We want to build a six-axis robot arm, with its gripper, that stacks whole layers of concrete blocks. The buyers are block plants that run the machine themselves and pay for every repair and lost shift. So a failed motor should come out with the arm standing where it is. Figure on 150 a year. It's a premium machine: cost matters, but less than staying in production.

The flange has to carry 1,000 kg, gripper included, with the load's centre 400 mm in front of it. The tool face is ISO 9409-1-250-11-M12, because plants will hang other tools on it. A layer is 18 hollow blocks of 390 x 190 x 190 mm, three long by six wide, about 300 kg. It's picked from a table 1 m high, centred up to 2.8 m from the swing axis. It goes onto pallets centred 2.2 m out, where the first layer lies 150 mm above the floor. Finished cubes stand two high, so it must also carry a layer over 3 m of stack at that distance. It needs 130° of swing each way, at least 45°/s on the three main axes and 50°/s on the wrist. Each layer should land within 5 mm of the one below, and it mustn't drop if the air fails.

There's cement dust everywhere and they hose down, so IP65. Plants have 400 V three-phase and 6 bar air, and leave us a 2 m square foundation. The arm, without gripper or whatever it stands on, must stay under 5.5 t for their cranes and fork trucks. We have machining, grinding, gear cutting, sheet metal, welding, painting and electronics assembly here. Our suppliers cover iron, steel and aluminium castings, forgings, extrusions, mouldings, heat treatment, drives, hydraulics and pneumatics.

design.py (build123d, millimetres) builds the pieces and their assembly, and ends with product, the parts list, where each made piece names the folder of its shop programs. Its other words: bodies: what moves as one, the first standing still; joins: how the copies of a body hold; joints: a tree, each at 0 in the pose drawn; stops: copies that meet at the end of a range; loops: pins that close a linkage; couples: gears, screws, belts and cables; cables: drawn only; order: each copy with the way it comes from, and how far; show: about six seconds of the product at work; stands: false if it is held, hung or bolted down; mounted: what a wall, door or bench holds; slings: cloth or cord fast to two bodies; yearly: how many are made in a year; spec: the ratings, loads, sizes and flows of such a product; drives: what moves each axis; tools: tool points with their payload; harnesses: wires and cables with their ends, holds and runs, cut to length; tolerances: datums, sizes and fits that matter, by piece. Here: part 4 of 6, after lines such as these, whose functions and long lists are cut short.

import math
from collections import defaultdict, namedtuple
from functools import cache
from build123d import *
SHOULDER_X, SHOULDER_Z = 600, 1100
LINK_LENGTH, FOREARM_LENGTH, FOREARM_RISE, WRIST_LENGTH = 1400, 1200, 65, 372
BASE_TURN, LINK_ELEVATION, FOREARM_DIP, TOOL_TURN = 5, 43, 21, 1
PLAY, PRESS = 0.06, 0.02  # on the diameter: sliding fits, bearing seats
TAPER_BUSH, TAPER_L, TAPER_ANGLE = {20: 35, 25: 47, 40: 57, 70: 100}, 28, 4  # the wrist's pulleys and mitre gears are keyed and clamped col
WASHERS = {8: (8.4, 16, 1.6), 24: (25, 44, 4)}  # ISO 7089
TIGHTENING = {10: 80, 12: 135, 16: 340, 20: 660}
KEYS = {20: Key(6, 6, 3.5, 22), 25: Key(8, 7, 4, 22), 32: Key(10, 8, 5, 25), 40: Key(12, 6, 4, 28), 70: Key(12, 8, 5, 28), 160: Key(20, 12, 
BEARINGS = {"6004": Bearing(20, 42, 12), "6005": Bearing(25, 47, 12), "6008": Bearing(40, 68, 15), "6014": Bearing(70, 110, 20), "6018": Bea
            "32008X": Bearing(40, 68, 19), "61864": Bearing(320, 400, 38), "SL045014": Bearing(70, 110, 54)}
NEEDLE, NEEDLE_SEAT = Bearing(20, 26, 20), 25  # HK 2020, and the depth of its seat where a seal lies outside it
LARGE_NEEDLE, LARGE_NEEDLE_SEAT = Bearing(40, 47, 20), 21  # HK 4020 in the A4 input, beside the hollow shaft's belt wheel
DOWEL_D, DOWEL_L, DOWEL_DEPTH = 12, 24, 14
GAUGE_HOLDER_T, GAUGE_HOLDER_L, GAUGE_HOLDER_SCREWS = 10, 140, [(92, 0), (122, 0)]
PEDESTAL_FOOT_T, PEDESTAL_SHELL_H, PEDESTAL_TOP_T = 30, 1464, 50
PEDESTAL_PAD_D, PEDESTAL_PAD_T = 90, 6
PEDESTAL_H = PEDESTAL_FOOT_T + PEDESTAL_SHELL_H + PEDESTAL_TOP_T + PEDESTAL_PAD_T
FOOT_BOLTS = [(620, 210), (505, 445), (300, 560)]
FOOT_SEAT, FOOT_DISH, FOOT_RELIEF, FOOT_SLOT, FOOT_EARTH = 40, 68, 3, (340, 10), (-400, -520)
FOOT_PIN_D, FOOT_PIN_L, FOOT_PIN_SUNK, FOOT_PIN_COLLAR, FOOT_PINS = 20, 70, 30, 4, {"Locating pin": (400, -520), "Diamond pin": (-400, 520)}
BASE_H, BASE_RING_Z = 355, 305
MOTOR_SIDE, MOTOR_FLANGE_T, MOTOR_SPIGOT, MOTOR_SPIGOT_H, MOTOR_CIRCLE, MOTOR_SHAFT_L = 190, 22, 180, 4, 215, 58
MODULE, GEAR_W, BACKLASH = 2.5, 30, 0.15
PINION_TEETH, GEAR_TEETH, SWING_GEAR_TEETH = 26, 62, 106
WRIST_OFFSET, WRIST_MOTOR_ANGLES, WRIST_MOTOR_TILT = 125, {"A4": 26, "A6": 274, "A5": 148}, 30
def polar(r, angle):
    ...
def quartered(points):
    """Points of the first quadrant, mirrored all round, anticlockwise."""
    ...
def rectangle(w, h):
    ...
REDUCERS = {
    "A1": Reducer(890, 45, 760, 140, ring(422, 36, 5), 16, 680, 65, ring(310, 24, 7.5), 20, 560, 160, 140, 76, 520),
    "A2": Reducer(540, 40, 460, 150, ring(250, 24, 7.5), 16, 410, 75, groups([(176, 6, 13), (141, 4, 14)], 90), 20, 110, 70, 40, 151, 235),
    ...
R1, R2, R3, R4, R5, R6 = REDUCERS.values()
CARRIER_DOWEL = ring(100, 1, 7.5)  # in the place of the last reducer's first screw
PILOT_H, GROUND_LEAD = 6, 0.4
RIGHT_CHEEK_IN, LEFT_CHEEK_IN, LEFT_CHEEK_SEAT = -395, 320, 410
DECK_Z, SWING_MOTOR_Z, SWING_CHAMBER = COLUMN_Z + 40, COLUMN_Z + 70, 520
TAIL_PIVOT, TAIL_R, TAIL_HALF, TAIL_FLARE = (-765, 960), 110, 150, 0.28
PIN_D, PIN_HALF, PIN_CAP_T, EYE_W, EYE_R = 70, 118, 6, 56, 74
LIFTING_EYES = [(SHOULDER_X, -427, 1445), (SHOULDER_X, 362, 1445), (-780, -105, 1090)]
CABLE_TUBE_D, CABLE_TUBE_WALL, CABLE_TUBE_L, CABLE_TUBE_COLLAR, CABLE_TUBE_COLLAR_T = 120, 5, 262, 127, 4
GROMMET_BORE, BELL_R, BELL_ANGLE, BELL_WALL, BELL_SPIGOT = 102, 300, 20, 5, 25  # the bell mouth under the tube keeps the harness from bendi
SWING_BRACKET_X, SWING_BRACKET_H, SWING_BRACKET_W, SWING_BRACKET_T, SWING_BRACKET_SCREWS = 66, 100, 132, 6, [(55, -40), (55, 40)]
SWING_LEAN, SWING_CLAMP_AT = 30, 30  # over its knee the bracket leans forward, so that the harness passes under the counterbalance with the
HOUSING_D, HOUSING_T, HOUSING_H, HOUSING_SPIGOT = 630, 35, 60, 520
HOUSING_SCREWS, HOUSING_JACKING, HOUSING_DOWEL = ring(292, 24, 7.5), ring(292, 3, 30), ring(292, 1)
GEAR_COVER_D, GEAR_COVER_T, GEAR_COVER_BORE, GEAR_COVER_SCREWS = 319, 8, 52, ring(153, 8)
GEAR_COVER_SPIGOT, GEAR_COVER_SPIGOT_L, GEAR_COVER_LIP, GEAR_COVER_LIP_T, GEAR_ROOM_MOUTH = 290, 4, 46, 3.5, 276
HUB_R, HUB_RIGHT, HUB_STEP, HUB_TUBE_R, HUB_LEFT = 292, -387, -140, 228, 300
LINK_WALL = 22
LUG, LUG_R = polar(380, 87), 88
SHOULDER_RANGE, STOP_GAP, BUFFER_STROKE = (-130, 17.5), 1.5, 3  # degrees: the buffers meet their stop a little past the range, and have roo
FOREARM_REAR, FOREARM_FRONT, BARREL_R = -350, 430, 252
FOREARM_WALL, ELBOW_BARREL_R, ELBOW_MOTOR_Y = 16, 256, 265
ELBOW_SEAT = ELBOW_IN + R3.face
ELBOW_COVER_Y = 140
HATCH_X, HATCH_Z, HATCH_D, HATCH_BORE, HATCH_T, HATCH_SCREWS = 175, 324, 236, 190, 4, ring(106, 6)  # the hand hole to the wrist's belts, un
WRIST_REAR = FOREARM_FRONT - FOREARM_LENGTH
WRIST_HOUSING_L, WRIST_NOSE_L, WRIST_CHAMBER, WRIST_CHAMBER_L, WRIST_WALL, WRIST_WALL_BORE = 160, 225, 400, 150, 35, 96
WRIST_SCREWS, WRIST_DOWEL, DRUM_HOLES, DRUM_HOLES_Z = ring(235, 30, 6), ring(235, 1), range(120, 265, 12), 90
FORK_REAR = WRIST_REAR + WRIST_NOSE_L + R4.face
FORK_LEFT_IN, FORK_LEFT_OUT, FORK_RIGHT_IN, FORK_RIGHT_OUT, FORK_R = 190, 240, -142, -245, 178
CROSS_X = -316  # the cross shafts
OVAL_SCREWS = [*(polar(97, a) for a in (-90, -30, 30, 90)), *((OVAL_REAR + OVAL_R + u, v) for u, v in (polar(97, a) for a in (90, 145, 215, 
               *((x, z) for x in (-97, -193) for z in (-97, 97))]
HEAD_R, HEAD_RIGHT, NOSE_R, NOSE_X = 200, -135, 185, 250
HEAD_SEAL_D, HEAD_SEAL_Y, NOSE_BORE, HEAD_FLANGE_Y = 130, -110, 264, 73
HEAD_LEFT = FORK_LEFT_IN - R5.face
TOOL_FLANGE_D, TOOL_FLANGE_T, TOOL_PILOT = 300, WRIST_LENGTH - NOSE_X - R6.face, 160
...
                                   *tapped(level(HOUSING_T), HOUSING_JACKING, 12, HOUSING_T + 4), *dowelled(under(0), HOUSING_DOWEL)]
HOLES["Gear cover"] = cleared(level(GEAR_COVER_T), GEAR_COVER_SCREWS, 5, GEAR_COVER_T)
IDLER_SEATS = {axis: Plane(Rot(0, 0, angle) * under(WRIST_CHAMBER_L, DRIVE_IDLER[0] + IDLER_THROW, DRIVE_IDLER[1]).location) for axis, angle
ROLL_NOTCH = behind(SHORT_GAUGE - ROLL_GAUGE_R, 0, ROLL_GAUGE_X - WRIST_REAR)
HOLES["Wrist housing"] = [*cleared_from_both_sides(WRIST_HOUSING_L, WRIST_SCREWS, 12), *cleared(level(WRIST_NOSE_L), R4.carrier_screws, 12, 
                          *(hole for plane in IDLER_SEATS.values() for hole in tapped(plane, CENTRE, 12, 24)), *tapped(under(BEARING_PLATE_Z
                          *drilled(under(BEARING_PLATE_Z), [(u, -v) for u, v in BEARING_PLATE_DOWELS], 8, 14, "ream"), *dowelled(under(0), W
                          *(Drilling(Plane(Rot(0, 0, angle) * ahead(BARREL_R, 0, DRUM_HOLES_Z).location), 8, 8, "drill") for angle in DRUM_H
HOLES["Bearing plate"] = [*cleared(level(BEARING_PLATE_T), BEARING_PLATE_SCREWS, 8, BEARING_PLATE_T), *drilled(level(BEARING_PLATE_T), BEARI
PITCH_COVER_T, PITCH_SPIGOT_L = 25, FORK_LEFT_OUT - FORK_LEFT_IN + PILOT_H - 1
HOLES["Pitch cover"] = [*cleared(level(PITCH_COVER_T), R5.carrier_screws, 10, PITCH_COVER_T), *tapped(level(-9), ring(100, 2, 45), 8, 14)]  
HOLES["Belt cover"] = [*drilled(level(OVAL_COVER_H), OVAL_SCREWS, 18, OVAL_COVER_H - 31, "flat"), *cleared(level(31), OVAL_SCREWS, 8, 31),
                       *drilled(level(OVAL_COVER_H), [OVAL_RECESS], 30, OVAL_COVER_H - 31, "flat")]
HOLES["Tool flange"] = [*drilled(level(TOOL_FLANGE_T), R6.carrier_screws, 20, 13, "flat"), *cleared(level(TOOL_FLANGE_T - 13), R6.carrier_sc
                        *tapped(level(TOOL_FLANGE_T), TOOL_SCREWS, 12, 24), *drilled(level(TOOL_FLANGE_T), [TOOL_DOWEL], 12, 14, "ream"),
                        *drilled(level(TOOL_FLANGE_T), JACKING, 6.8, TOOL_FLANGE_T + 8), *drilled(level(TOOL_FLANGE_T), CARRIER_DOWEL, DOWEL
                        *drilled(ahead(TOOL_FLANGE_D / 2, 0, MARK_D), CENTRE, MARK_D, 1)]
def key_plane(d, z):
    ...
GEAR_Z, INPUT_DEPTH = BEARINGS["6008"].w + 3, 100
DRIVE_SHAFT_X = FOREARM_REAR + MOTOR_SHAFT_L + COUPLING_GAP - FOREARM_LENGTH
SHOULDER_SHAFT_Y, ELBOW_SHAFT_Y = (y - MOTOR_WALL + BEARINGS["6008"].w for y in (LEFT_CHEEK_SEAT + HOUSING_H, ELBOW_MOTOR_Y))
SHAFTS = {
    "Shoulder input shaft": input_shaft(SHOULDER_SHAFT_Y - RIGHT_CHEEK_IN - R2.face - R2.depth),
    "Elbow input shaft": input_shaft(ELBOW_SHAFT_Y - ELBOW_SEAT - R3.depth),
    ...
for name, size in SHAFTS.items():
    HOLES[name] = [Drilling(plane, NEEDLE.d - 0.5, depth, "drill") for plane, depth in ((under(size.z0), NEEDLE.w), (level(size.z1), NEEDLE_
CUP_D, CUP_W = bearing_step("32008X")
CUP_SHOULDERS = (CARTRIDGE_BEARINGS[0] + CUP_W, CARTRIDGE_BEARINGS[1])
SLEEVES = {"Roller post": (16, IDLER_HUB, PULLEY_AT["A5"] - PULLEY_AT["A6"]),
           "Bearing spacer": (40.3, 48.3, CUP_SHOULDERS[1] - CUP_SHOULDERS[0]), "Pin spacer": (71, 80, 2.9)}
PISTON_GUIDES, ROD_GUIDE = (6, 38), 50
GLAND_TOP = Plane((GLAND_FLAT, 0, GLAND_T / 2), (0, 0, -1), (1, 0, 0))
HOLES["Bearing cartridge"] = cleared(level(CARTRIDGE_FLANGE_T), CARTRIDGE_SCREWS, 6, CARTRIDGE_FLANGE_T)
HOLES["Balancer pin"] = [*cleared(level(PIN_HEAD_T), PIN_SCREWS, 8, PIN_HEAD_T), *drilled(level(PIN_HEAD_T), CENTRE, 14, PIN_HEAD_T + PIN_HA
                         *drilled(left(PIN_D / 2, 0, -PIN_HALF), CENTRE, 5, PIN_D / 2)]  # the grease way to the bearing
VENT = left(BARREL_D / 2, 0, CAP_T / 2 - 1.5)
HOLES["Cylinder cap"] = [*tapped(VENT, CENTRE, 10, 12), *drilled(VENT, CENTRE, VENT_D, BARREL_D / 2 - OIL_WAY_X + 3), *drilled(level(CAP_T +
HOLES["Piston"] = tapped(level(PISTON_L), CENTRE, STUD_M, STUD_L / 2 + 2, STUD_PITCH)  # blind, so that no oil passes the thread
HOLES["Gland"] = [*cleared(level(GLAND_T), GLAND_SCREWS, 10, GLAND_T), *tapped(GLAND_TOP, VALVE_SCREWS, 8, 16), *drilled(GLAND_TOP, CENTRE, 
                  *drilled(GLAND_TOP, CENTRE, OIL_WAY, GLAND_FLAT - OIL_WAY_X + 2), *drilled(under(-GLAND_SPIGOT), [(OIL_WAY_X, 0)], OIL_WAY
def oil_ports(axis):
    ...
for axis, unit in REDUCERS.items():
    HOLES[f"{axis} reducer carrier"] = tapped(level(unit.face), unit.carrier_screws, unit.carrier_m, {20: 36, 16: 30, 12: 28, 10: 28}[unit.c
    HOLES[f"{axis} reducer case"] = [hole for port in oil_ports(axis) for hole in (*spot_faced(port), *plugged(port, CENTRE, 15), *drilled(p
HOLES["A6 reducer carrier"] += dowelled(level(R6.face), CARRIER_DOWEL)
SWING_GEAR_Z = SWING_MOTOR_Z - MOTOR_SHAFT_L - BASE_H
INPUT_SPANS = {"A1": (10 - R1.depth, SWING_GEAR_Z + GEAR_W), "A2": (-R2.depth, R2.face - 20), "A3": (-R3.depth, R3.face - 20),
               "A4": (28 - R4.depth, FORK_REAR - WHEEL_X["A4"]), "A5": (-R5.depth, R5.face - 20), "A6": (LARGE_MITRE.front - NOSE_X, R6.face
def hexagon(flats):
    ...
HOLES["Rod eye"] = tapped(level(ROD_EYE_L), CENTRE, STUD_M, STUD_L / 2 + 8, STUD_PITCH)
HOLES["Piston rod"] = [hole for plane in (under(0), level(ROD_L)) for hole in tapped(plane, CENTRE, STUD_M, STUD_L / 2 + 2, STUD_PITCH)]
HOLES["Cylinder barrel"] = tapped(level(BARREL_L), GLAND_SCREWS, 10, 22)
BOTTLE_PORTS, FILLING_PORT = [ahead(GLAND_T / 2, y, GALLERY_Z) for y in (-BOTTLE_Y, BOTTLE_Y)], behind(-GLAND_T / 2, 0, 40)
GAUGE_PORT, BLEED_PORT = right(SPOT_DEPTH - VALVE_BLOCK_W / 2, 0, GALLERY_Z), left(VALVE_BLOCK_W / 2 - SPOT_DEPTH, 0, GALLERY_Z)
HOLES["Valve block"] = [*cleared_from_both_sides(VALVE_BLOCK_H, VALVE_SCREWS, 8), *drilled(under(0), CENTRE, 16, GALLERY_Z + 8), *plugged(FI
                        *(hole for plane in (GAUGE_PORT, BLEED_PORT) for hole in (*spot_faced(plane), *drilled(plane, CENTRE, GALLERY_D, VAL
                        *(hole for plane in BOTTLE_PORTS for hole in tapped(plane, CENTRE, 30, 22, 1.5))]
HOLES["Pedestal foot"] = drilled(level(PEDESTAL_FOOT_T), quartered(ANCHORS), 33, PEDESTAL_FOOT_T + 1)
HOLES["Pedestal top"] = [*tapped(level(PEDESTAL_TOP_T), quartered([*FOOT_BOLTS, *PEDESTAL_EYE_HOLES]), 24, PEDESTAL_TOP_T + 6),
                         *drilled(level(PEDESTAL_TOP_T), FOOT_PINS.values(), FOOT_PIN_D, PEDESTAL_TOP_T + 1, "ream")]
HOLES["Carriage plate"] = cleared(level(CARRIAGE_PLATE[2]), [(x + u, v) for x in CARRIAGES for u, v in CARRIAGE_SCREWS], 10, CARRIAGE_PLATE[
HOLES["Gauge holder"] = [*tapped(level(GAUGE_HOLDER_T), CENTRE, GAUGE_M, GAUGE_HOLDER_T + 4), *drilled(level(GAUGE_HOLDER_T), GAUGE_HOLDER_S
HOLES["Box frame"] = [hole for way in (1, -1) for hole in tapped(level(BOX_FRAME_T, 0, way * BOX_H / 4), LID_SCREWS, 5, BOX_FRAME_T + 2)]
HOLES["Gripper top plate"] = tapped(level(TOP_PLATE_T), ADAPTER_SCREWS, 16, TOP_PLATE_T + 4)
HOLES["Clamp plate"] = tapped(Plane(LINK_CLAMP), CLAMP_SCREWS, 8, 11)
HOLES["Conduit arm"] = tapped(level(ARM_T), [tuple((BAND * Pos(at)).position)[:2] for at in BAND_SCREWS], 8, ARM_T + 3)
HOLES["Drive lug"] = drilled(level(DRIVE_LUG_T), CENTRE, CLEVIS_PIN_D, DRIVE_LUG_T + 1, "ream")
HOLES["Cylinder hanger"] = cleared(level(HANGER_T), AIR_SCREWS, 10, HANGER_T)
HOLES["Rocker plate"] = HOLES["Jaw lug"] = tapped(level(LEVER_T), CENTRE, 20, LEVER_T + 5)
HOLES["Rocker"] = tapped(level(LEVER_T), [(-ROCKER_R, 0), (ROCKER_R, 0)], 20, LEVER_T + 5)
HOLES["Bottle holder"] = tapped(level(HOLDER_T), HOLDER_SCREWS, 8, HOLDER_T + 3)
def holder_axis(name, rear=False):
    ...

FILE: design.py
# Gripper
HOLES["Gripper adapter"] = [*drilled(under(-ADAPTER_T), TOOL_SCREWS, 20, 14, "flat"), *cleared(level(0), TOOL_SCREWS, 12, ADAPTER_T - 12), *drilled(level(0), [TOOL_DOWEL], 12, 14, "ream"),
                            *drilled(level(0), ADAPTER_SCREWS, 26, 18, "flat"), *cleared(under(-ADAPTER_T), ADAPTER_SCREWS, 16, ADAPTER_T - 16)]
HOLES["Long beam"] = [*(hole for way in (1, -1) for hole in tapped(under(-LONG_BEAM.h / 2, way * RAIL_X), RAIL_SCREWS, 8, 11)), *tapped(level(LONG_BEAM.h / 2, TERMINAL_X), TERMINAL_SCREWS, 8, 11)]
HOLES["Clamp boss"] = tapped(level(CLAMP_BOSS_H), CENTRE, 10, CLAMP_BOSS_H + 3)
HOLES["Jaw channel"] = cleared(under(0), [(x, 0) for x in PAD_SCREWS], 8, JAW_CHANNEL[2])
TUBES = {"Cross beam": CROSS_BEAM, "Long beam": LONG_BEAM, "Jaw beam": JAW_BEAM, "Frame post": FRAME_POST, "Hanger post": HANGER_POST}


@cache
def make_gripper_adapter():
    with BuildPart() as adapter:
        with BuildSketch(level(-ADAPTER_T)):
            RegularPolygon(ADAPTER_FLATS / 2, 8, major_radius=False, rotation=22.5)
        extrude(amount=ADAPTER_T)
        add(rod(TOOL_PILOT - 2 * PLAY, 0, PILOT_H))
        machine("Gripper adapter")
    return adapter.part


@cache
def make_box_tube(name):
    """A length of box section along X."""
    tube = TUBES[name]
    with BuildPart() as piece:
        with BuildSketch(Plane.YZ):
            RectangleRounded(tube.w, tube.h, 1.5 * tube.wall)
            RectangleRounded(tube.w - 2 * tube.wall, tube.h - 2 * tube.wall, 0.5 * tube.wall, mode=Mode.SUBTRACT)
        extrude(amount=tube.length / 2, both=True)
        if name == "Long beam":
            for way in (1, -1):
                u, w = polar(1, BEAM_MITRE)
                split(bisect_by=Plane((way * tube.length / 2, 0, -tube.h / 2), z_dir=(way * u, 0, w)), keep=Keep.BOTTOM)
        machine(name)
    return piece.part


@cache
def make_jaw_channel():
    w, h, wall = JAW_CHANNEL
    with BuildPart() as channel:
        with BuildSketch(Plane.YZ):
            Rectangle(w, h, align=(Align.CENTER, Align.MIN))
            with Locations((0, wall)):
                Rectangle(w - 2 * wall, h, align=(Align.CENTER, Align.MIN), mode=Mode.SUBTRACT)
        extrude(amount=JAW_L / 2, both=True)
        machine("Jaw channel")
    return channel.part


PAD_HOLES = [(x, way * JAW_CHANNEL[0] / 2) for x in PAD_SCREWS for way in (1, -1)]
HOLES["Jaw pad"] = tapped(level(0), [(x, 0) for x in PAD_SCREWS], 8, PAD_STRIP)
HOLES["Guide carriage"] = tapped(level(RAIL_H), CARRIAGE_SCREWS, 10, 18)
HOLES["Air cylinder body"] = tapped(level(0), AIR_SCREWS, 10, 16)


@cache
def make_jaw_pad():
    with BuildPart() as pad:
        with BuildSketch(Plane.YZ):
            RectangleRounded(PAD_H, PAD_T, 4, align=(Align.CENTER, Align.MAX))
            with Locations((0, -PAD_STRIP)):
                RectangleRounded(PAD_H - 2 * PAD_WALL, PAD_T - PAD_STRIP - PAD_WALL, 3, align=(Align.CENTER, Align.MAX), mode=Mode.SUBTRACT)
        extrude(amount=JAW_L / 2, both=True)
        cut(*(rod(8, -PAD_STRIP, 0, level(0, x)) for x in PAD_SCREWS))
    return pad.part


HOLES["Rail pad"] = tapped(level(0), RAIL_SCREWS, 8, RAIL_PAD_T + 3)


@cache
def make_rail_pad():
    """Its seat and the shoulder that lines the rail up are milled on the welded frame."""
    width, height = RAIL_PAD
    with BuildPart() as pad:
        add(prism(outline(rectangle(RAIL_L, width)), -RAIL_PAD_T, height - RAIL_PAD_T))
        cut(prism(oblong(-RAIL_L, RAIL_L, -width, RAIL_W / 2), 0, height))
        machine("Rail pad")
    return pad.part


def rail_section(gap=0):
    side = [(17 + gap, 0), (17 + gap, 11), (12.5 + gap, 15), (12.5 + gap, 19 - gap), (17 + gap, 23 - gap), (17 + gap, 29 + gap)]
    return outline(side + [(-y, z) for y, z in side[::-1]])


@cache
def make_guide_rail():
    with BuildPart() as rail:
        add(prism(rail_section(), -RAIL_L / 2, RAIL_L / 2, Plane.YZ))
        with Locations(*((x, y, 29) for x, y in RAIL_SCREWS)):
            CounterBoreHole(4.5, 7, 12)
    return rail.part


@cache
def make_guide_carriage():
    with BuildPart() as carriage:
        add([prism(oblong(-56, 56, -34, 34, 3), 7.5, RAIL_H - 2), prism(oblong(-40, 40, -50, 50), RAIL_H - 18, RAIL_H)])
        cut(prism(rail_section(0.04), -60, 60, Plane.YZ))
        machine("Guide carriage")
    return carriage.part


AIR_PORTS, AIR_PISTON = (-24, 24 - AIR_BODY), 32
AIR_CAP = (AIR_BODY - JAW_OPEN - JAW_SHUT - AIR_PISTON) / 2


@cache
def make_air_cylinder_body():
    half = AIR_SIDE / 2
    with BuildPart() as body:
        add([prism(oblong(-half, half, -half, half, 8), z, z + AIR_CAP) for z in (-AIR_CAP, -AIR_BODY)])
        add([rod(AIR_BARREL, -AIR_BODY, 0), rod(55, 0, 38), *(rod(10, -AIR_BODY, 0, level(0, *at)) for at in AIR_SCREWS)])
        cut(rod(AIR_BORE, AIR_CAP - AIR_BODY, -AIR_CAP), rod(AIR_ROD + 0.08, -AIR_CAP, 38), rod(36, 14 - AIR_BODY, -14))
        cut(*(rod(6, 0, half, left(0, 0, z)) for z in AIR_PORTS))
        machine("Air cylinder body")
    return body.part


@cache
def make_air_cylinder_rod():
    with BuildPart() as piston:
        add([rod(AIR_BORE - 0.1, AIR_CAP - AIR_BODY, AIR_CAP - AIR_BODY + AIR_PISTON), rod(AIR_ROD, AIR_CAP - AIR_BODY, AIR_ROD_OUT), rod(20, AIR_ROD_OUT, AIR_ROD_OUT + AIR_THREAD_L)])
    return piston.part


@cache
def make_clevis():
    half = CLEVIS_SIDE / 2
    with BuildPart() as clevis:
        add([rod(34, 0, 30), prism(oblong(-half, half, -half, half, 2), 30, CLEVIS_L + 25)])
        cut(rod(20, 0, CLEVIS_L / 2), prism(outline(rectangle(DRIVE_LUG_T + 0.3, 2 * CLEVIS_SIDE)), CLEVIS_L / 2, 2 * CLEVIS_L), rod(CLEVIS_PIN_D, -half, half, ahead(0, 0, CLEVIS_L)))
    return clevis.part


@cache
def make_clevis_pin():
    """A shoulder screw, its head on z = 0."""
    with BuildPart() as pin:
        add([rod(30, 0, 14), rod(CLEVIS_PIN_D - PLAY, -CLEVIS_SIDE - 0.2, 0), rod(16, -CLEVIS_SIDE - 22, 0)])
        cut(prism(hexagon(10), 6, 14))
    return pin.part


@cache
def make_valve_terminal():
    length, width, height = TERMINAL
    with BuildPart() as terminal:
        add([prism(oblong(-length / 2 - 24, length / 2 + 24, -24, 24, 6), 0, 8), prism(oblong(-length / 2, length / 2, -width / 2, width / 2, 6), 0, height / 2)])
        add([prism(oblong(x, x + 24, 3 - width / 2, width / 2 - 3, 3), 0, height) for x in range(-106, 100, 27)])
        cut(*(rod(9, 0, 8, level(0, *at)) for at in TERMINAL_SCREWS))
    return terminal.part


@cache
def make_block_layer():
    """Eighteen two-cell concrete blocks, squeezed together between the jaws."""
    (length, width, height), (along, abreast) = BLOCK, LAYER
    with BuildPart() as layer:
        with BuildSketch():
            with GridLocations(length, width, along, abreast):
                Polygon(*quartered([(length / 2, width / 2 - 4), (length / 2 - 4, width / 2)]))
            with GridLocations(length, width, along, abreast), GridLocations(length / 2 - 15, 0, 2, 1):
                RectangleRounded(length / 2 - 45, width - 60, 20, mode=Mode.SUBTRACT)
        extrude(amount=height)
    return layer.part


FLOOR = Rot(0, 0, BASE_TURN)
COLUMN = Pos(0, 0, PEDESTAL_H)
BASE = COLUMN * FLOOR
LINK = COLUMN * Pos(SHOULDER_X, 0, SHOULDER_Z) * Rot(0, -LINK_ELEVATION, 0)
ARM = LINK * Pos(LINK_LENGTH, 0, 0) * Rot(0, LINK_ELEVATION + FOREARM_DIP, 0)
WRIST = ARM * Pos(FOREARM_LENGTH, 0, FOREARM_RISE)
HEAD = WRIST * Rot(0, 90 - FOREARM_DIP, 0)
TOOL = HEAD * Pos(WRIST_LENGTH, 0, 0) * Rot(0, -90, 0) * Rot(0, 0, TOOL_TURN)


def at(frame, plane):
    return frame * plane.location


def point(frame, *p):
    return [round(v, 3) for v in (frame * Pos(*p or (0, 0, 0))).position]


def heading(frame, *v):
    return [round(c, 6) for c in (frame * Pos(*v or (0, 0, 1))).position - frame.position]


def up(z):
    return Pos(0, 0, z)


OVER = Rot(180, 0, 0)
TAIL_EYE, LUG_EYE = Vector(point(COLUMN, TAIL_PIVOT[0], 0, TAIL_PIVOT[1])), Vector(point(LINK, LUG[0], 0, LUG[1]))
BALANCER_L = (LUG_EYE - TAIL_EYE).length

BALANCER = Plane(TAIL_EYE, (LUG_EYE - TAIL_EYE).cross(Vector(0, 1, 0)), LUG_EYE - TAIL_EYE).location
BELLOWS_L = BALANCER_L - ROD_EYE_L - GLAND_Z - GLAND_T

# Fitting: each call places copies, gives them to a body, and adds a step to the order of assembly
PLACES, BODIES, SCREWS, SHAFT_KEYS = defaultdict(list), defaultdict(list), {}, {}
JOINS, JOINTS, COUPLES, BENCH = [], [], [], [[]]


def copy(piece, body, place):
    PLACES[piece].append(place)
    BODIES[body].append(f"{piece}-{len(PLACES[piece])}")
    return BODIES[body][-1]


def step(copies, place, way):
    """way: how far along the place's Z the copies come from, or a list of moves in its frame."""
    if isinstance(way, list):
        how = {"path": [heading(place, *move) for move in way]}
    else:
        how = {"from": heading(place, 0, 0, math.copysign(1, way)), "travel": abs(way)} if way else {}
    BENCH[-1].append({"put": copies, **how})


def put(piece, body, place, way=0, **joins):
    name = copy(piece, body, place)
    step([name], place, way)
    JOINS.extend([name, other, how] for how, others in joins.items() for other in ([others] if isinstance(others, str) else others))
    return name


def aside():
    BENCH.append([])


def bring(group, place, way):
    steps = BENCH.pop()
    BENCH[-1].append({"group": group, "steps": steps})
    step([f"@{group}"], place, way)


def screws(m, length, body, place, points=CENTRE, kind="Screw", way=0, sideways=0, torqued=False):
    """They come coated with thread lock, which also seals those that reach an oil room. sideways: each half of the pattern is brought in from its own side;
    torqued: class 12.9, tightened crosswise with a torque wrench on faces that are free of oil and paint."""
    piece = f"{kind} M{m}x{length}" + ", thread lock" * (m > 4)
    SCREWS[piece] = f"ISO4762 M{m}x{length}" + (f" 12.9 tightened to {TIGHTENING[m]} N m" if torqued else "")
    if not sideways:
        return step([copy(piece, body, place * Pos(u, v)) for u, v in points], place, way or length + 3)
    for side in (1, -1):
        step([copy(piece, body, place * Pos(u, v)) for u, v in points if v * side > 0], place, [(0, 0, way or length + 3), (0, side * sideways, 0)])


def washers(m, body, place, points=CENTRE, way=20):
    step([copy(f"Washer M{m}", body, place * Pos(u, v)) for u, v in points], place, way)
    return place * up(WASHERS[m][2])


def hinge(name, on, place, **more):
    JOINTS.append({"name": name, "type": "hinge", "on": on, "moves": more.pop("moves", name), "at": point(place), "axis": heading(place), **more})


def same_way(a, b):
    axes = {joint["name"]: Vector(joint["axis"]) for joint in JOINTS}
    return round(axes[a].dot(axes[b]))


def bearing(size, place, way, inner, outer, shaft=None, seat=None):
    rings = [copy(f"Bearing {size} inner ring", inner, place), copy(f"Bearing {size} outer ring", outer, place)]
    step(rings, place, way)
    JOINS.extend([one, other, "press"] for one, other in zip(rings, (shaft, seat)) if other)


def key(shaft, k, body, place, way=12):
    size = SHAFTS[shaft.rpartition("-")[0]]
    z, length = size.keyways[k]
    piece = f"Key {KEYS[size.d].w}x{KEYS[size.d].h}x{length}"
    SHAFT_KEYS[piece] = (size.d, length)
    put(piece, body, at(place, key_plane(size.d, z)), way, press=shaft)  # tight in a P9 keyway; drawn size on size


def bushed(piece, bore, body, place, way, shaft, large_end=PULLEY_W - TAPER_L, frame=None):
    """A pulley or mitre gear slides on with its bush loose; drawn in, the bush wedges the hub and grips the shaft."""
    aside()
    hub = put(piece, body, place)
    put(f"Taper bush {bore}", body, place * up(large_end), -40, press=hub, clamp=shaft)
    bring(f"{hub} with its bush", frame or place, way)
    return hub


def reducer(axis, case, carrier, sleeve, way):
    """case and carrier: (body, place); sleeve: the input's place."""
    step([copy(f"{axis} reducer case", *case), copy(f"{axis} reducer carrier", *carrier), copy(f"{axis} reducer input", f"{axis} input", sleeve)], case[1], way)


def oil_plugs(axis, body, piece="Painted oil plug"):
    for port in oil_ports(axis):
        put(piece, body, at(PLACES[f"{axis} reducer case"][0], port), 40)


def reduces(axis, output):
    ratio = REDUCERS[axis].ratio * same_way(axis, f"{axis} input") * (-1 if output == "case" else 1)
    COUPLES.append({"follows": f"{axis} input", "drive": axis, "ratio": ratio, "between": [f"{axis} reducer input-1", f"{axis} reducer {output}-1"], "unit": True})


def meshed(gear, gear_teeth, pinion, pinion_teeth):
    """The pinion's place, turned so that its teeth lie in the gear's gaps."""
    to_pinion, to_gear = (gear.inverse() * pinion).position, (pinion.inverse() * gear).position
    a, b = (math.degrees(math.atan2(v.Y, v.X)) for v in (to_pinion, to_gear))
    return pinion * Rot(0, 0, b - round(Vector(heading(gear)).dot(Vector(heading(pinion)))) * (180 - gear_teeth * a) / pinion_teeth)


SERVOS = {}


def motor(name, kind, body, place, rotor, hub, **joins):
    """A motor with its shrunk pinion or its half of a coupling. Flanges that close an oil room go on with flange sealant."""
    aside()
    stator, shaft = copy(f"{kind} motor stator", body, place), copy(f"{kind} motor rotor", f"{name} rotor", rotor)
    step([stator, shaft], place, 0)
    hub = put(hub, f"{name} rotor", rotor * up(MOTOR_SHAFT_L - GEAR_W), 40, **{how: shaft for how in joins})
    if "clamp" in joins:
        put("Coupling spider", f"{name} rotor", rotor * up(MOTOR_SHAFT_L), 20)
    bring(f"{name} motor", place, -90)
    screws(12, 40, body, place * up(-MOTOR_FLANGE_T) * OVER, MOTOR_SCREWS, "Bright screw")
    hinge(f"{name} rotor", body, place * up(-20))
    SERVOS[name] = (stator, shaft, place, kind)
    return hub


def spur(name, axis, pinion, gear, ratio):
    COUPLES.append({"follows": f"{name} rotor", "drive": axis, "ratio": -ratio * same_way(f"{name} rotor", axis), "between": [pinion, gear]})


def motor_pair(axis, kind, body, places, gear, gear_place, teeth):
    for letter, place in zip("ab", places):
        pinion = motor(axis + letter, kind, body, place, meshed(gear_place, teeth, place, PINION_TEETH), "Motor pinion", press=True)
        spur(axis + letter, f"{axis} input", pinion, gear, teeth / PINION_TEETH)


def geared_shaft(piece, axis, body, place, seat, lid, way):
    """The gear and its shaft go into their oil room, which the cover closes on flange sealant."""
    aside()
    shaft, turning = put(piece, f"{axis} input", place), f"{axis} input"
    key(shaft, 0, turning, place)
    gear = put("Input gear", turning, place * up(GEAR_Z), -60, press=shaft)
    put("Support ring", turning, place * up(GEAR_Z - SHIM_T), -30)
    bearing("6008", place, -30, turning, body, shaft, seat)
    bring(piece.lower(), place, way)
    aside()
    cover = put("Gear cover", body, lid)
    put("Shaft seal", body, lid * up(GEAR_COVER_T - GEAR_COVER_LIP_T) * OVER, 20, press=cover)
    bring(f"{axis} gear cover", lid, 560)  # a fitting sleeve takes the seal over the spline
    screws(5, 16, body, lid * up(GEAR_COVER_T), GEAR_COVER_SCREWS)
    put("Clamp collar 40", turning, place * up(SHAFTS[piece].z1 - INPUT_DEPTH - 1) * OVER, -260, clamp=shaft)
    hinge(turning, body, place * up(8))
    return gear


CLAMPS = {}


def ring_clamp(name, piece, body, place, way=20):
    CLAMPS[name] = {"by": put(piece, body, place, way), "at": point(place, 0, 0, RING_CLAMPS[piece][2]), "along": heading(place, 1, 0, 0)}


def buffers(body, frame, planes):
    """The controller's limits stop the axes; the buffers take an overrun at set-up speed."""
    for plane in planes:
        put("Buffer", body, at(frame, plane), 30)


def put_holder(name, body, place, piece="Conduit clamp", way=30):
    """Each half of an anchor grips its own conduit."""
    by = put(piece, body, place, way)
    for half, z in ((" rear", -ANCHOR_HALF), (" front", ANCHOR_HALF)) if "anchor" in piece else (("", 0),):
        axis = at(place, holder_axis(piece, z < 0))
        CLAMPS[name + half] = {"by": by, "at": point(axis, 0, 0, z), "along": heading(axis)}


def conduit_clamp(name, body, place, length=25, piece="Conduit clamp", way=30, nuts=6, nut_way=-14):
    """nuts: how far under its foot they bear, or 0 where the holes are tapped."""
    put_holder(name, body, place, piece, way)
    screws(8, length, body, washers(8, body, place * up(10), CLAMP_SCREWS, way), CLAMP_SCREWS, way=way)
    if nuts:
        step([copy("Nut M8", body, place * Pos(u, v, -nuts) * OVER) for u, v in CLAMP_SCREWS], place, nut_way)


def dowel(body, place, points, into):
    put("Flange dowel", body, place * Pos(*points[0], -DOWEL_L / 2) * Rot(0, 0, math.degrees(math.atan2(*points[0][::-1]))), 20, press=into)


hinge("A1", "base", at(COLUMN, under(BASE_H + 20)), moves="column", range=[-150 - BASE_TURN, 150 - BASE_TURN])
hinge("A2", "column", at(LINK, left(-300)), moves="link arm", range=[limit + LINK_ELEVATION for limit in SHOULDER_RANGE])
hinge("A3", "link arm", at(ARM, left(-230)), moves="forearm", range=[-110 - LINK_ELEVATION - FOREARM_DIP, 145 - LINK_ELEVATION - FOREARM_DIP])
hinge("A4", "forearm", at(WRIST, ahead(FORK_REAR)), moves="fork", range=[-350, 350])
hinge("A5", "fork", at(WRIST, left(0)), moves="head", range=[-118 - 90 + FOREARM_DIP, 118 - 90 + FOREARM_DIP])
hinge("A6", "head", at(HEAD, ahead(NOSE_X + 40)), moves="tool", range=[-350, 350])

# Pedestal, MAG welded; base and column are put together beside it and lifted on
foot = put("Pedestal foot", "base", FLOOR)
shell = put("Pedestal shell", "base", FLOOR * up(PEDESTAL_FOOT_T), 100, weld=foot)
shells = [shell, put("Pedestal shell", "base", FLOOR * up(PEDESTAL_FOOT_T) * Rot(0, 0, 180), [(*polar(100, 30), 0)], weld=[foot, shell])]
pedestal = BASE * up(-PEDESTAL_PAD_T)
pedestal_top = put("Pedestal top", "base", pedestal * up(-PEDESTAL_TOP_T), 100, weld=shells)
for x, y in quartered(FOOT_BOLTS):
    put("Pedestal pad", "base", pedestal * Pos(x, y), 20, weld=pedestal_top)
for piece, (x, y) in FOOT_PINS.items():
    put(piece, "base", pedestal * Pos(x, y, -FOOT_PIN_SUNK) * Rot(0, 0, math.degrees(math.atan2(y, x))), 40, press=pedestal_top)
aside()
put("Base", "base", BASE)
conduit_clamp("base", "base", at(BASE, BASE_CLAMP), piece="Harness clamp", way=[(0, 0, 30), (200, 0, 0), (0, 0, 400)], nuts=0)

# Axis 1
swing = COLUMN * up(BASE_H)
reducer("A1", ("base", BASE * up(BASE_H)), ("column", swing), swing, 360)
screws(16, 70, "base", BASE * up(BASE_H + R1.flange_t), R1.case_screws, torqued=True)
oil_plugs("A1", "base", "Oil plug")
swing_gear = put("Swing gear", "A1 input", swing * up(SWING_GEAR_Z), 50, press="A1 reducer input-1")
put("Tube seal", "A1 input", swing * up(SWING_GEAR_Z + GEAR_W - 13), 30, press="A1 reducer input-1")
put("Column", "column", COLUMN, 250)
screws(20, 70, "column", COLUMN * up(DECK_Z), R1.carrier_screws, way=120, sideways=-40, torqued=True)
deck = COLUMN * up(SWING_MOTOR_Z)
cable_tube = put("Cable tube", "column", deck, CABLE_TUBE_L + 20, glue="Column-1")  # retaining compound, which also seals
put("Tube grommet", "column", deck * up(CABLE_TUBE_COLLAR_T), 20, glue=cable_tube)
put("Bell mouth", "column", deck * up(-CABLE_TUBE_L) * OVER, BELL_SPIGOT + 15, glue=cable_tube)  # from below, while the base stands on trestles
bring("base and column", BASE, 100)
for x, y in quartered(FOOT_BOLTS):
    put("Foot bolt", "base", washers(24, "base", BASE * Pos(x, y, FOOT_SEAT)), 95)
step([copy("Oil plug", "column", deck * Pos(u, v)) for u, v in SWING_PLUGS], deck, 20)
hinge("A1 input", "column", swing)
reduces("A1", "carrier")
swing_bracket = at(COLUMN, SWING_BRACKET)
put("Swing bracket", "column", at(swing_bracket, right(SWING_BRACKET_W / 2)), [(0, 30, 0)])
screws(10, 20, "column", swing_bracket * up(SWING_BRACKET_T), SWING_BRACKET_SCREWS, "Bright screw")
knee = swing_bracket * Pos(SWING_BRACKET_T / 2, 0, SWING_BRACKET_H) * Rot(0, SWING_LEAN, 0)
conduit_clamp("axis", "column", at(knee, Plane((-SWING_BRACKET_T / 2, 0, SWING_CLAMP_AT), (0, 0, 1), (-1, 0, 0))), piece="Harness clamp", nut_way=[(0, 0, -14), (150, 0, 0)])
put("Gauge notch", "column", at(COLUMN, SWING_NOTCH), 12)
put("Mastering cartridge", "base", at(BASE, SWING_GAUGE), 62)
motor_pair("A1", "Main", "column", [at(COLUMN, plane) * OVER * Rot(0, 0, -90) for plane in SWING_MOTORS], swing_gear, swing, SWING_GEAR_TEETH)
for plane in SWING_BUFFERS:
    put("Swing buffer", "column", at(COLUMN, plane), 40)

# Axis 2
aside()
put("Link arm", "link arm", LINK)
shoulder_shaft = at(COLUMN, right(SHOULDER_SHAFT_Y, SHOULDER_X, SHOULDER_Z))
shoulder = at(COLUMN, right(RIGHT_CHEEK_IN + R2.face, SHOULDER_X, SHOULDER_Z))
reducer("A2", ("link arm", at(LINK, SHOULDER_SEAT)), ("column", shoulder), shoulder, 260)
screws(16, 70, "link arm", at(LINK, SHOULDER_SEAT) * up(R2.flange_t), R2.case_screws, torqued=True)
oil_plugs("A2", "link arm")
ring_clamp("hub", "Cable clamp", "link arm", at(LINK, HUB_CLAMP) * up(-LINK_WALL - 0.3) * OVER * Rot(0, 0, -45), [(0, 0, 80), (280, 280, 0)])
ring_clamp("slot", "Large cable clamp", "link arm", at(LINK, SLOT_CLAMP), [(0, 0, 16), (-150, 40, 0), (-100, 0, -230)])
put("Earth screw", "link arm", at(LINK, LINK_EARTH), 300)
for plane in (SHOULDER_NOTCH, ELBOW_NOTCH):
    put("Gauge notch", "link arm", at(LINK, plane), 40)
bearing("61864", at(LINK, right(HUB_LEFT)), -60, "column", "link arm", seat="Link arm-1")
buffers("link arm", LINK, LINK_BUFFERS)
put("Cable entry", "link arm", at(LINK, CABLE_PORT), 30)
screws(8, 20, "link arm", at(LINK, CABLE_PORT) * up(8), PORT_SCREWS)
bring("link arm", COLUMN, [(0, PILOT_H + 4, 0), (350, 0, 700)])
screws(20, 70, "column", at(COLUMN, CHEEK_SCREW_SEAT), R2.carrier_screws, "Painted screw", torqued=True)
housing = at(COLUMN, HOUSING_SEAT)
dowel("column", housing, HOUSING_DOWEL, "Column-1")
aside()
put("Shoulder motor housing", "column", housing)
shoulder_gear = geared_shaft("Shoulder input shaft", "A2", "column", shoulder_shaft, "Shoulder motor housing-1", at(housing, TRUNNION_END), 220)
bring("shoulder drive", housing, 780)
reduces("A2", "case")
screws(16, 60, "column", housing * up(HOUSING_T), HOUSING_SCREWS, "Painted screw", torqued=True)
step([copy("Painted oil plug", "column", housing * Pos(u, v, HOUSING_H)) for u, v in HOUSING_PLUGS], housing, 20)
motor_pair("A2", "Shoulder", "column", [at(housing, plane) * Rot(0, 180, 0) for plane in SHOULDER_MOTORS], shoulder_gear, shoulder_shaft, GEAR_TEETH)
put("Mastering cartridge", "column", at(COLUMN, SHOULDER_GAUGE), 90)

# Axis 3
aside()
put("Forearm", "forearm", ARM)
elbow_shaft, elbow = at(ARM, right(ELBOW_SHAFT_Y)), at(ARM, right(ELBOW_SEAT))
elbow_gear = geared_shaft("Elbow input shaft", "A3", "forearm", elbow_shaft, "Forearm-1", at(ARM, right(ELBOW_COVER_Y)), 560)
reducer("A3", ("forearm", elbow), ("link arm", at(LINK, right(ELBOW_SEAT, LINK_LENGTH))), elbow, 160)
reduces("A3", "carrier")
screws(16, 60, "forearm", elbow * up(R3.flange_t), R3.case_screws, "Painted screw", torqued=True)
oil_plugs("A3", "forearm")
buffers("forearm", ARM, ELBOW_BUFFERS)
put("Mastering cartridge", "forearm", at(ARM, ELBOW_GAUGE), 62)
put("Painted oil plug", "forearm", at(ARM, FOREARM_PLUG), 20)  # drains what passes the seals
step([copy("Painted oil plug", "forearm", at(ARM, left(ELBOW_MOTOR_Y)) * Pos(u, v)) for u, v in ELBOW_PLUGS], elbow, -20)
bring("forearm", elbow, -120)
screws(16, 80, "link arm", at(LINK, ELBOW_SCREW_SEAT), R3.carrier_screws, "Painted screw", way=220, torqued=True)
motor_pair("A3", "Main", "forearm", [at(ARM, plane) * OVER for plane in ELBOW_MOTORS], elbow_gear, elbow_shaft, GEAR_TEETH)

# The wrist, built on a bench. Shafts have their Z away from the apex of their mitre gears
core = at(WRIST, behind(CROSS_X))
spindles = {"A6 cross": at(WRIST, right(0, CROSS_X)) * Rot(0, 0, 180 / LARGE_MITRE.teeth), "A6 pitch": at(WRIST, right(0)) * Rot(0, 0, 180 / LARGE_MITRE.teeth + FOREARM_DIP),
            "A5 cross": at(WRIST, right(0, CROSS_X)) * Rot(0, 0, 180 + 180 / SMALL_MITRE.teeth), "A5 input": at(WRIST, right(0))}


def needles(sleeve, body, place):
    size = SHAFTS[sleeve.rpartition("-")[0]]
    put("Needle bearing", body, place * up(size.z0), -30, press=sleeve)
    put("Needle bearing", body, place * up(size.z1 - NEEDLE_SEAT), 30, press=sleeve)
    put("Needle seal", body, place * up(size.z1 - 4.5), 30, press=sleeve)


def tensioner(piece, body, seat, posts, side, screw_seat, **screw):
    """side: along the seat's Y, away from the belt."""
    post = SLEEVES["Roller post"][2]
    for k in range(posts):
        put("Roller post", body, seat * up(k * post), 170)
    put(piece, body, seat * up(posts * post), [(0, 4 * side, 0), (0, 0, 170)])
    screws(12, (50, 90, 130)[posts], body, seat * up(posts * post + screw_seat), **screw)


def belt_drive(axis, shafts, belt_plane):
    pulleys = []
    for body, shaft in shafts.items():
        if axis == "A5":
            put("Thrust bearing 20", body, spindles[body] * up(PULLEY_AT[axis] - THRUST_T), 50)
        key(shaft, 0 if body == "A5 input" else 1, body, spindles[body], [(0, 0, 8), (60, 0, 0)])
        pulleys.append(bushed(f"{axis} pulley", 20 if axis == "A5" else 40, body, spindles[body] * up(PULLEY_AT[axis] + PULLEY_W) * OVER, -50, shaft))
    belt = put("Toothed belt", "fork", at(WRIST, belt_plane) * up((PULLEY_W - BELT_W) / 2), 60)
    tensioner("Tension roller", "fork", at(WRIST, ROLLER_SEATS[axis]), *((1, -1) if axis == "A5" else (0, 1)), ROLLER_SEAT)
    return {"between": pulleys, "belt": belt}


aside()
put("Wrist fork", "fork", WRIST)
for plane in PITCH_BUFFERS:
    put("Pitch buffer", "fork", at(WRIST, plane), 30)
for plane in FORK_PLUGS:
    put("Painted oil plug", "fork", at(WRIST, plane), 25)
aside()
put("Wrist head", "head", HEAD)
put("Gauge notch", "head", at(HEAD, PITCH_NOTCH), 20)
put("Head seal", "head", at(HEAD, left(HEAD_SEAL_Y)), -50, press="Wrist head-1")
bearing("6018", at(HEAD, left(HEAD_RIGHT)), -40, "fork", "head", seat="Wrist head-1")
reducer("A5", ("head", at(HEAD, left(HEAD_LEFT))), ("fork", at(WRIST, left(HEAD_LEFT))), at(WRIST, left(HEAD_LEFT)), 130)
screws(10, 45, "head", at(HEAD, left(HEAD_LEFT + R5.flange_t)), R5.case_screws, "Painted screw", torqued=True)
for plane in HEAD_PLUGS:
    put("Painted oil plug", "head", at(HEAD, plane), 25)
bring("head", WRIST, [(420, 0, 0)])
sleeves, large = {}, {}
for body, seat, out in zip(("A6 cross", "A6 pitch"), CARTRIDGE_SEATS, (heading(WRIST, -260, 0, 0), heading(HEAD, 330, 0, 0))):
    place, seat = spindles[body], at(WRIST, seat)
    aside()
    sleeve = sleeves[body] = put("Pulley sleeve", body, place)
    needles(sleeve, body, place)
    put("Seal ring", body, seat * up(CARTRIDGE_BEARINGS[1] + CUP_W), 70, press=sleeve)  # on retaining compound, and backed by the pulley
    cartridge = f"Bearing cartridge-{len(sleeves)}"
    bearing("32008X", seat * up(CARTRIDGE_BEARINGS[1]), -140, body, "fork", sleeve, cartridge)
    put("Bearing spacer", body, seat * up(CUP_SHOULDERS[0]), -120)  # ground to leave the pair 0.02 of end play
    put("Bearing cartridge", "fork", seat, -170)
    bearing("32008X", seat * up(CARTRIDGE_BEARINGS[0]), -80, body, "fork", sleeve, cartridge)
    put("Clamp collar 40", body, seat * up(CARTRIDGE_BEARINGS[0]) * OVER, 60, clamp=sleeve)  # clamped while the press holds the cones on their spacer, and backed by the gear
    put("Support ring", body, place * up(LARGE_MITRE.back), -50)  # ground to set the mitre gears' backlash
    put("Cartridge seal", "fork", seat * up(CARTRIDGE_SEAL_Z), 70, press=cartridge)
    key(sleeve, 0, body, place)
    bring(f"{body} cartridge", seat, 220)  # on flange sealant
    screws(6, 20, "fork", seat * up(CARTRIDGE_FLANGE_T), CARTRIDGE_SCREWS)
    large[body] = bushed("Large mitre gear", LARGE_MITRE.bore, body, place, [heading(WRIST, 0, 45, 0), out], sleeve, LARGE_MITRE.front, Location())
outer_belt = belt_drive("A6", dict(reversed(sleeves.items())), right(-PULLEY_AT["A6"], CROSS_X))
cross_shaft = put("Cross shaft", "A5 cross", spindles["A5 cross"], 240)
step([copy("Thrust bearing 20", "A5 cross", spindles["A5 cross"] * up(SMALL_MITRE.back))], WRIST, [(0, 35, 0), (-230, 0, 0)])
key(cross_shaft, 0, "A5 cross", spindles["A5 cross"], [(0, 0, 8), (-30, 0, 0), (0, 0, 200)])
cross_mitre = bushed("Small mitre gear", SMALL_MITRE.bore, "A5 cross", spindles["A5 cross"], [(0, 30, 0), (-230, 0, 0)], cross_shaft, SMALL_MITRE.front, WRIST)
for piece, place in (("Thrust bearing 20", up(SMALL_MITRE.back)), ("Clamp collar 20", up(SMALL_MITRE.back) * OVER)):
    step([copy(piece, "A5 input", spindles["A5 input"] * place)], HEAD, [(0, 20, 0), (330, 0, 0)])
aside()
pitch_shaft = put("Pitch shaft", "A5 input", spindles["A5 input"])
JOINS.append(["Clamp collar 20-1", pitch_shaft, "clamp"])
key(pitch_shaft, 1, "A5 input", spindles["A5 input"])
bring("pitch shaft", spindles["A5 input"], -540)
inner_belt = belt_drive("A5", {"A5 cross": cross_shaft, "A5 input": pitch_shaft}, Plane((0, -PULLEY_AT["A5"], 0), (-1, 0, 0), (0, -1, 0)))
put("Belt cover", "fork", at(WRIST, right(FORK_RIGHT_OUT)), 60)
screws(8, 45, "fork", at(WRIST, right(FORK_RIGHT_OUT - 31)), OVAL_SCREWS)
put("Pitch cover", "fork", at(WRIST, left(FORK_LEFT_OUT)), 70)
screws(10, 100, "fork", at(WRIST, left(FORK_LEFT_OUT + PITCH_COVER_T)), R5.carrier_screws, "Painted screw", torqued=True)

nose, flange = at(HEAD, ahead(NOSE_X)), TOOL * OVER * up(-TOOL_FLANGE_T)
aside()
reducer("A6", ("head", nose), ("tool", flange * up(-R6.face)), nose, 0)
last_mitre = bushed("Large mitre gear", LARGE_MITRE.bore, "A6 input", nose * up(-NOSE_X), -50, "A6 reducer input-1", LARGE_MITRE.front)
bring("A6 reducer", nose, 220)
screws(10, 55, "head", nose * up(R6.flange_t), R6.case_screws, "Painted screw", torqued=True)
put("Sealing cap", "tool", flange * up(-PILOT_H), 20, press="A6 reducer carrier-1")
aside()
put("Tool flange", "tool", flange)
dowel("tool", flange * OVER, [(u, -v) for u, v in CARRIER_DOWEL], "Tool flange-1")
dowel("tool", TOOL * OVER, [TOOL_DOWEL], "Tool flange-1")
bring("tool flange", flange, 20)
screws(12, 40, "tool", flange * up(TOOL_FLANGE_T - 13), R6.carrier_screws, "High-tensile screw", torqued=True)

roll = at(WRIST, behind(FORK_REAR))
aside()
reducer("A4", ("fork", roll), ("forearm", roll), roll, 0)
put("Large needle bearing", "A4 input", roll * up(INPUT_SPANS["A4"][1] - LARGE_NEEDLE_SEAT), 30, press="A4 reducer input-1")
put("Shaft seal", "fork", roll * up(19.5 - R4.depth), -40, press="A4 reducer case-1")
aside()
hollow = put("Hollow shaft", "A6 hollow", core)
needles(hollow, "A6 hollow", core)
bearing("6008", roll * up(-R4.depth), -70, "A6 hollow", "fork", hollow, "A4 reducer case-1")
bring("hollow shaft", core, -320)
put("Support ring", "A6 hollow", core * up(LARGE_MITRE.back), -50)
key(hollow, 0, "A6 hollow", core)
hollow_mitre = bushed("Large mitre gear", LARGE_MITRE.bore, "A6 hollow", core, -50, hollow, LARGE_MITRE.front)
core_shaft = put("Core shaft", "A5 core", core, -450)
put("Thrust bearing 20", "A5 core", core * up(SMALL_MITRE.back), -40)
key(core_shaft, 0, "A5 core", core)
core_mitre = bushed("Small mitre gear", SMALL_MITRE.bore, "A5 core", core, -40, core_shaft, SMALL_MITRE.front)
bring("A4 reducer", roll, 180)
screws(10, 45, "fork", roll * up(R4.flange_t), R4.case_screws, "Painted screw", torqued=True)
oil_plugs("A4", "fork")
drum = at(WRIST, ahead(WRIST_REAR))
aside()
put("Wrist housing", "forearm", drum)
for u, v in BEARING_PLATE_DOWELS:
    put("Plate dowel", "forearm", drum * Pos(u, v, BEARING_PLATE_Z - 12), -20, press="Wrist housing-1")
dowel("forearm", drum * OVER, WRIST_DOWEL, "Wrist housing-1")
bring("wrist housing", drum, -280)
screws(12, 100, "forearm", at(WRIST, behind(WRIST_REAR + WRIST_CHAMBER_L)), R4.carrier_screws, torqued=True)
bearing("6014", drum * up(WRIST_CHAMBER_L), -220, "A4 input", "forearm", "A4 reducer input-1", "Wrist housing-1")
SHAFT_KEYS["Key 12x8x28"] = (R4.sleeve, KEYS[R4.sleeve].length)
put("Key 12x8x28", "A4 input", at(roll, key_plane(R4.sleeve, INPUT_SPANS["A4"][1] - PULLEY_W / 2)), [(0, 0, 8), (170, 0, 0)], press="A4 reducer input-1")
wrist_stages = {}
for k, (axis, body, shaft, bore) in enumerate((("A4", "A4 input", "A4 reducer input-1", R4.sleeve), ("A6", "A6 hollow", hollow, 40), ("A5", "A5 core", core_shaft, 20))):
    (u, v), x = WRIST_SHAFTS[axis], WHEEL_X[axis]
    if axis != "A4":
        put(f"Thrust bearing {40 if axis == 'A6' else 20}", body, at(WRIST, ahead(x + PULLEY_W)), -180)
        key(shaft, 1, body, core, [(0, 0, 8), (150, 0, 0)])
    wheel = bushed(f"{axis} belt wheel", bore, body, at(WRIST, behind(x)) * OVER, -190, shaft)
    line = at(WRIST, ahead(DRIVE_SHAFT_X, u, v))
    aside()
    drive_shaft = put("Wrist drive shaft", f"{axis} rotor", line)
    key(drive_shaft, k + 1, f"{axis} rotor", line)
    pulley = bushed("Drive pulley", 25, f"{axis} rotor", line * up(x - DRIVE_SHAFT_X + PULLEY_W) * OVER, -150, drive_shaft)
    put("Clamp collar 25", f"{axis} rotor", drum * Pos(u, v, WRIST_CHAMBER_L) * OVER, -40, clamp=drive_shaft)
    bearing("6005", drum * Pos(u, v, WRIST_CHAMBER_L), 30, f"{axis} rotor", "forearm", drive_shaft)  # tight on the turning shaft, and a sliding fit in the housing
    put("Clamp collar 25", f"{axis} rotor", drum * Pos(u, v, BEARING_PLATE_Z + 0.4), -760, clamp=drive_shaft)
    bearing("6005", drum * Pos(u, v, BEARING_PLATE_Z + 0.4 - 12), -760, f"{axis} rotor", "forearm", drive_shaft)
    key(drive_shaft, 0, f"{axis} rotor", line)
    bring(f"{axis} drive shaft", line, -200)
    belt = put("Drive belt", "forearm", at(WRIST, ahead(x + (PULLEY_W - BELT_W) / 2)) * Rot(0, 0, WRIST_MOTOR_ANGLES[axis]), -900)
    tensioner("Tension pulley", "forearm", at(drum, IDLER_SEATS[axis]), k, 1, IDLER_SEAT, kind="High-tensile screw", torqued=True)
    wrist_stages[axis] = (line, {"follows": f"{axis} rotor", "drive": body, "between": [pulley, wheel], "belt": belt})
put("Clamp collar 20", "A5 core", drum * up(BEARING_PLATE_Z + 0.4), -40, clamp=core_shaft)
bearing("6004", drum * up(BEARING_PLATE_Z + 0.4 - 12), -30, "A5 core", "forearm", core_shaft)
put("Bearing plate", "forearm", drum * up(BEARING_PLATE_Z - BEARING_PLATE_T), -760)
screws(8, 30, "forearm", drum * up(BEARING_PLATE_Z - BEARING_PLATE_T) * OVER, BEARING_PLATE_SCREWS)
bring("wrist", drum, 760)
screws(12, 180, "forearm", drum * up(WRIST_HOUSING_L), WRIST_SCREWS, "Painted screw", sideways=300, torqued=True)
for k, (axis, (line, _)) in enumerate(wrist_stages.items(), 1):
    put("Coupling hub", f"{axis} rotor", line * up(COUPLING_HUB) * OVER, 160, clamp=f"Wrist drive shaft-{k}")  # through the motor's opening

put("Gauge notch", "forearm", at(drum, ROLL_NOTCH), 70)
put("Gauge holder", "fork", at(WRIST, GAUGE_HOLDER), 30)
screws(8, 20, "fork", at(WRIST, ROLL_GAUGE), GAUGE_HOLDER_SCREWS)
for plane in (ROLL_GAUGE, PITCH_GAUGE):
    put("Short mastering cartridge", "fork", at(WRIST, plane), 35)

hinge("A4 input", "forearm", roll)
hinge("A5 input", "fork", spindles["A5 input"] * up(-HEAD_LEFT))
hinge("A5 cross", "fork", spindles["A5 cross"] * up(150))
hinge("A5 core", "fork", core * up(100))
hinge("A6 input", "head", nose)
hinge("A6 pitch", "head", spindles["A6 pitch"] * up(150))
hinge("A6 cross", "fork", spindles["A6 cross"] * up(150))
hinge("A6 hollow", "fork", core * up(100))
for axis, output in (("A4", "case"), ("A5", "case"), ("A6", "carrier")):
    reduces(axis, output)
# Rolling also turns the trains of A5 and A6, and pitching that of A6, which the controller cancels; here each train follows its own axis alone
COUPLES += [{"follows": "A5 cross", "drive": "A5 input", **inner_belt}, {"follows": "A5 core", "drive": "A5 cross", "ratio": -1, "between": [core_mitre, cross_mitre]},
            {"follows": "A6 pitch", "drive": "A6 input", "ratio": -1, "between": [large["A6 pitch"], last_mitre]}, {"follows": "A6 cross", "drive": "A6 pitch", **outer_belt},
            {"follows": "A6 hollow", "drive": "A6 cross", "ratio": -1, "between": [hollow_mitre, large["A6 cross"]]}]
for (axis, (line, stage)), kind, turn in zip(wrist_stages.items(), ("Wrist", "Short wrist", "Wrist"), (0, -90, 0)):
    u, v = WRIST_SHAFTS[axis]
    seat = at(ARM, ahead(FOREARM_REAR, u, FOREARM_RISE + v)) * Rot(0, 0, turn - WRIST_MOTOR_TILT)
    motor(axis, kind, "forearm", seat, line * up(-MOTOR_SHAFT_L - COUPLING_GAP), "Coupling hub", clamp=True)
    COUPLES.append(stage)
put("Hatch cover", "forearm", at(ARM, HATCH), 30)  # on flange sealant
screws(6, 12, "forearm", at(ARM, HATCH) * up(HATCH_T), HATCH_SCREWS)

# Counterbalance: holder, cap and eye are MAG welded to the barrel. It is pinned in without pressure, and then charged
aside()
barrel_tube = put("Cylinder barrel", "balancer", BALANCER * up(REAR_EYE_L + CAP_T))
holder = BALANCER * up(GLAND_Z + GLAND_T / 2 - HOLDER_BACK)
put("Bottle holder", "balancer", holder, -150, weld=barrel_tube)
cap = put("Cylinder cap", "balancer", BALANCER * up(REAR_EYE_L), -30, weld=barrel_tube)
put("Rear eye", "balancer", BALANCER, -30, weld=cap)
put("Breather", "balancer", at(BALANCER * up(REAR_EYE_L), VENT), 20)
piston = BALANCER * up(BALANCER_L - ROD_EYE_L - ROD_L - PISTON_L)
aside()
put("Piston rod", "balancer rod", piston * up(PISTON_L))
put("Rod stud", "balancer rod", piston * up(PISTON_L), -50)
put("Piston", "balancer rod", piston, -50)
put("Piston seal", "balancer rod", piston * up(20.2), -40)
for z in PISTON_GUIDES:
    put("Piston guide", "balancer rod", piston * up(z + 0.1), -20 if z < 20 else 20)
bring("piston", BALANCER, 500)
gland = BALANCER * up(GLAND_Z)
aside()
put("Gland", "balancer", gland)
put("Rod seal", "balancer", gland * up(38.2), 30)
put("Rod guide", "balancer", gland * up(ROD_GUIDE + 0.1), 20)
put("Gland seal", "balancer", gland * up(GLAND_GROOVE[0] + 0.2), -20)
bring("gland", BALANCER, 400)
screws(10, 65, "balancer", gland * up(GLAND_T), GLAND_SCREWS)
put("Rod bellows", "balancer", gland * up(GLAND_T), 340, crimp="Gland-1")
put("Rod stud", "balancer rod", BALANCER * up(BALANCER_L - ROD_EYE_L), 50)
put("Rod eye", "balancer rod", BALANCER * up(BALANCER_L) * OVER, -50)
for k, (z, inner, outer, eye) in enumerate(((0, "column", "balancer", "Rear eye-1"), (BALANCER_L, "link arm", "balancer rod", "Rod eye-1"))):
    bearing("SL045014", at(BALANCER, left(-BEARINGS["SL045014"].w / 2, 0, z)), 60, inner, outer, f"Balancer pin-{k + 1}", eye)
    for plane in (left(0, 0, z), right(0, 0, z)):
        put("Pin spacer", inner, at(BALANCER, plane) * up(BEARINGS["SL045014"].w / 2), 30)  # cut to suit the cast bosses
block = at(gland, GLAND_TOP)
put("O-ring", "balancer", block * up(-ORING_RECESS / 2), 20)
aside()
put("Valve block", "balancer", block)
for piece, port in (*(("Accumulator", port) for port in BOTTLE_PORTS), ("Filling valve", FILLING_PORT), ("Pressure gauge", GAUGE_PORT), ("Oil plug", BLEED_PORT)):
    put(piece, "balancer", at(block, port), 20)
bring("accumulators", BALANCER, [(3, 0, 0), (0, 0, 60), (200, 0, 0)])
for k, y in enumerate((-BOTTLE_Y, BOTTLE_Y)):
    put("Bottle bush", "balancer", holder * Pos(BOTTLE_X, y) * OVER, 60, press=f"Accumulator-{k + 1}")
put("Bottle guard", "balancer", at(block, right(GUARD_W / 2, 0, VALVE_BLOCK_H)), [(0, 200, 0)])
screws(8, 110, "balancer", block * up(VALVE_BLOCK_H + GUARD_T), VALVE_SCREWS)
screws(8, 16, "balancer", holder * up(-GUARD_T) * OVER, HOLDER_SCREWS)
bring("counterbalance", BALANCER, [(0, 0, 150), (500, 0, 0)])
for body, place in (("column", at(COLUMN, TAIL_PIN)), ("link arm", at(LINK, LINK_PIN))):
    put("Balancer pin", body, place, 2 * PIN_HALF)  # by a C-frame press across the fork; the far boss backs spacer and inner ring
    screws(8, 20, body, place * up(PIN_HEAD_T), PIN_SCREWS)
    put("Grease nipple", body, place * up(PIN_HEAD_T), 50)
    put("Pin cap", body, place * up(2 - 2 * PIN_HALF) * OVER, 60, press=f"{body.capitalize()}-1")
hinge("balancer", "column", at(COLUMN, left(0, *TAIL_PIVOT)))
JOINTS.append({"name": "balancer rod", "type": "slide", "on": "balancer", "moves": "balancer rod", "at": point(gland), "axis": heading(gland)})
for (x, y, z), turn in zip(LIFTING_EYES, (40, 55, -20)):
    put("Lifting eye", "column", COLUMN * Pos(x, y, z) * Rot(0, 0, turn), 45)

# Gripper: frame and jaws are MAG welded
aside()
top_plate = put("Gripper top plate", "tool", TOOL * up(-ADAPTER_T - TOP_PLATE_T))
cross_beams = [put("Cross beam", "tool", TOOL * Pos(way * CROSS_BEAM_X, 0, CROSS_BEAM_Z) * Rot(0, 0, 90), -50, weld=top_plate) for way in (1, -1)]
long_beams = {way: put("Long beam", "tool", TOOL * Pos(0, way * LONG_BEAM_Y, LONG_BEAM_Z), -50, weld=cross_beams) for way in (1, -1)}
SIDES = {"outer jaw": (TOOL, 1), "inner jaw": (TOOL * Rot(0, 0, 180), -1)}
frame_posts = [put("Frame post", "tool", at(TOOL, Plane((0, way * LONG_BEAM_Y, FRAME_Z - FRAME_POST.length / 2), (0, 0, 1), (0, 1, 0))), [(-50, 0, 0)], weld=beam) for way, beam in long_beams.items()]
rocker = TOOL * up(ROCKER_Z)
put("Rocker plate", "tool", rocker * up(-LEVER_T), -30, weld=frame_posts)
TOOL_CLAMPS = [at(TOOL, under(CROSS_BEAM_Z - CROSS_BEAM.h / 2, CROSS_BEAM_X)), TOOL * Pos(CROSS_BEAM_X, TOOL_CLAMP_Y, CROSS_BEAM_Z + CROSS_BEAM.h / 2) * Rot(0, 0, 45)]
for place in TOOL_CLAMPS:
    put("Clamp boss", "tool", place, 30, weld=cross_beams[0])
for (side, sense), cross_beam in zip(SIDES.values(), cross_beams):
    for way in (1, -1):
        put("Gusset", "tool", at(side, right(way * (CROSS_BEAM.length + GUSSET_T) / 2 + GUSSET_T / 2, CROSS_BEAM_X, CROSS_BEAM_Z)), -30 * way, weld=[cross_beam, long_beams[way * sense]])
        put("Rail pad", "tool", at(side, under(RAIL_Z, RAIL_X, way * LONG_BEAM_Y)), 30, weld=long_beams[way * sense])
        beam, inner = long_beams[way * sense], LONG_BEAM_Y - LONG_BEAM.w / 2
        hanger = put("Cylinder hanger", "tool", at(side, ahead(AIR_X, AIR_Y, AIR_Z) if way > 0 else behind(AIR_X + HANGER_T, -AIR_Y, AIR_Z)), [(-30, -30, 0)], weld=beam)
        put("Hanger rib", "tool", at(side, (level if way > 0 else under)(AIR_Z + RIB_Z + RIB_T * (way < 0), AIR_X + HANGER_T, way * inner)), [(30, -30, 0)], weld=[hanger, beam])
        post = Plane((AIR_X + HANGER_T + HANGER_POST.w / 2, way * (LONG_BEAM_Y + 10), FRAME_Z - HANGER_POST.length / 2), (0, 0, 1), (0, 1, 0))
        put("Hanger post", "tool", at(side, post), [(-30, 0, 0)], weld=[hanger, beam])
CYLINDERS = []
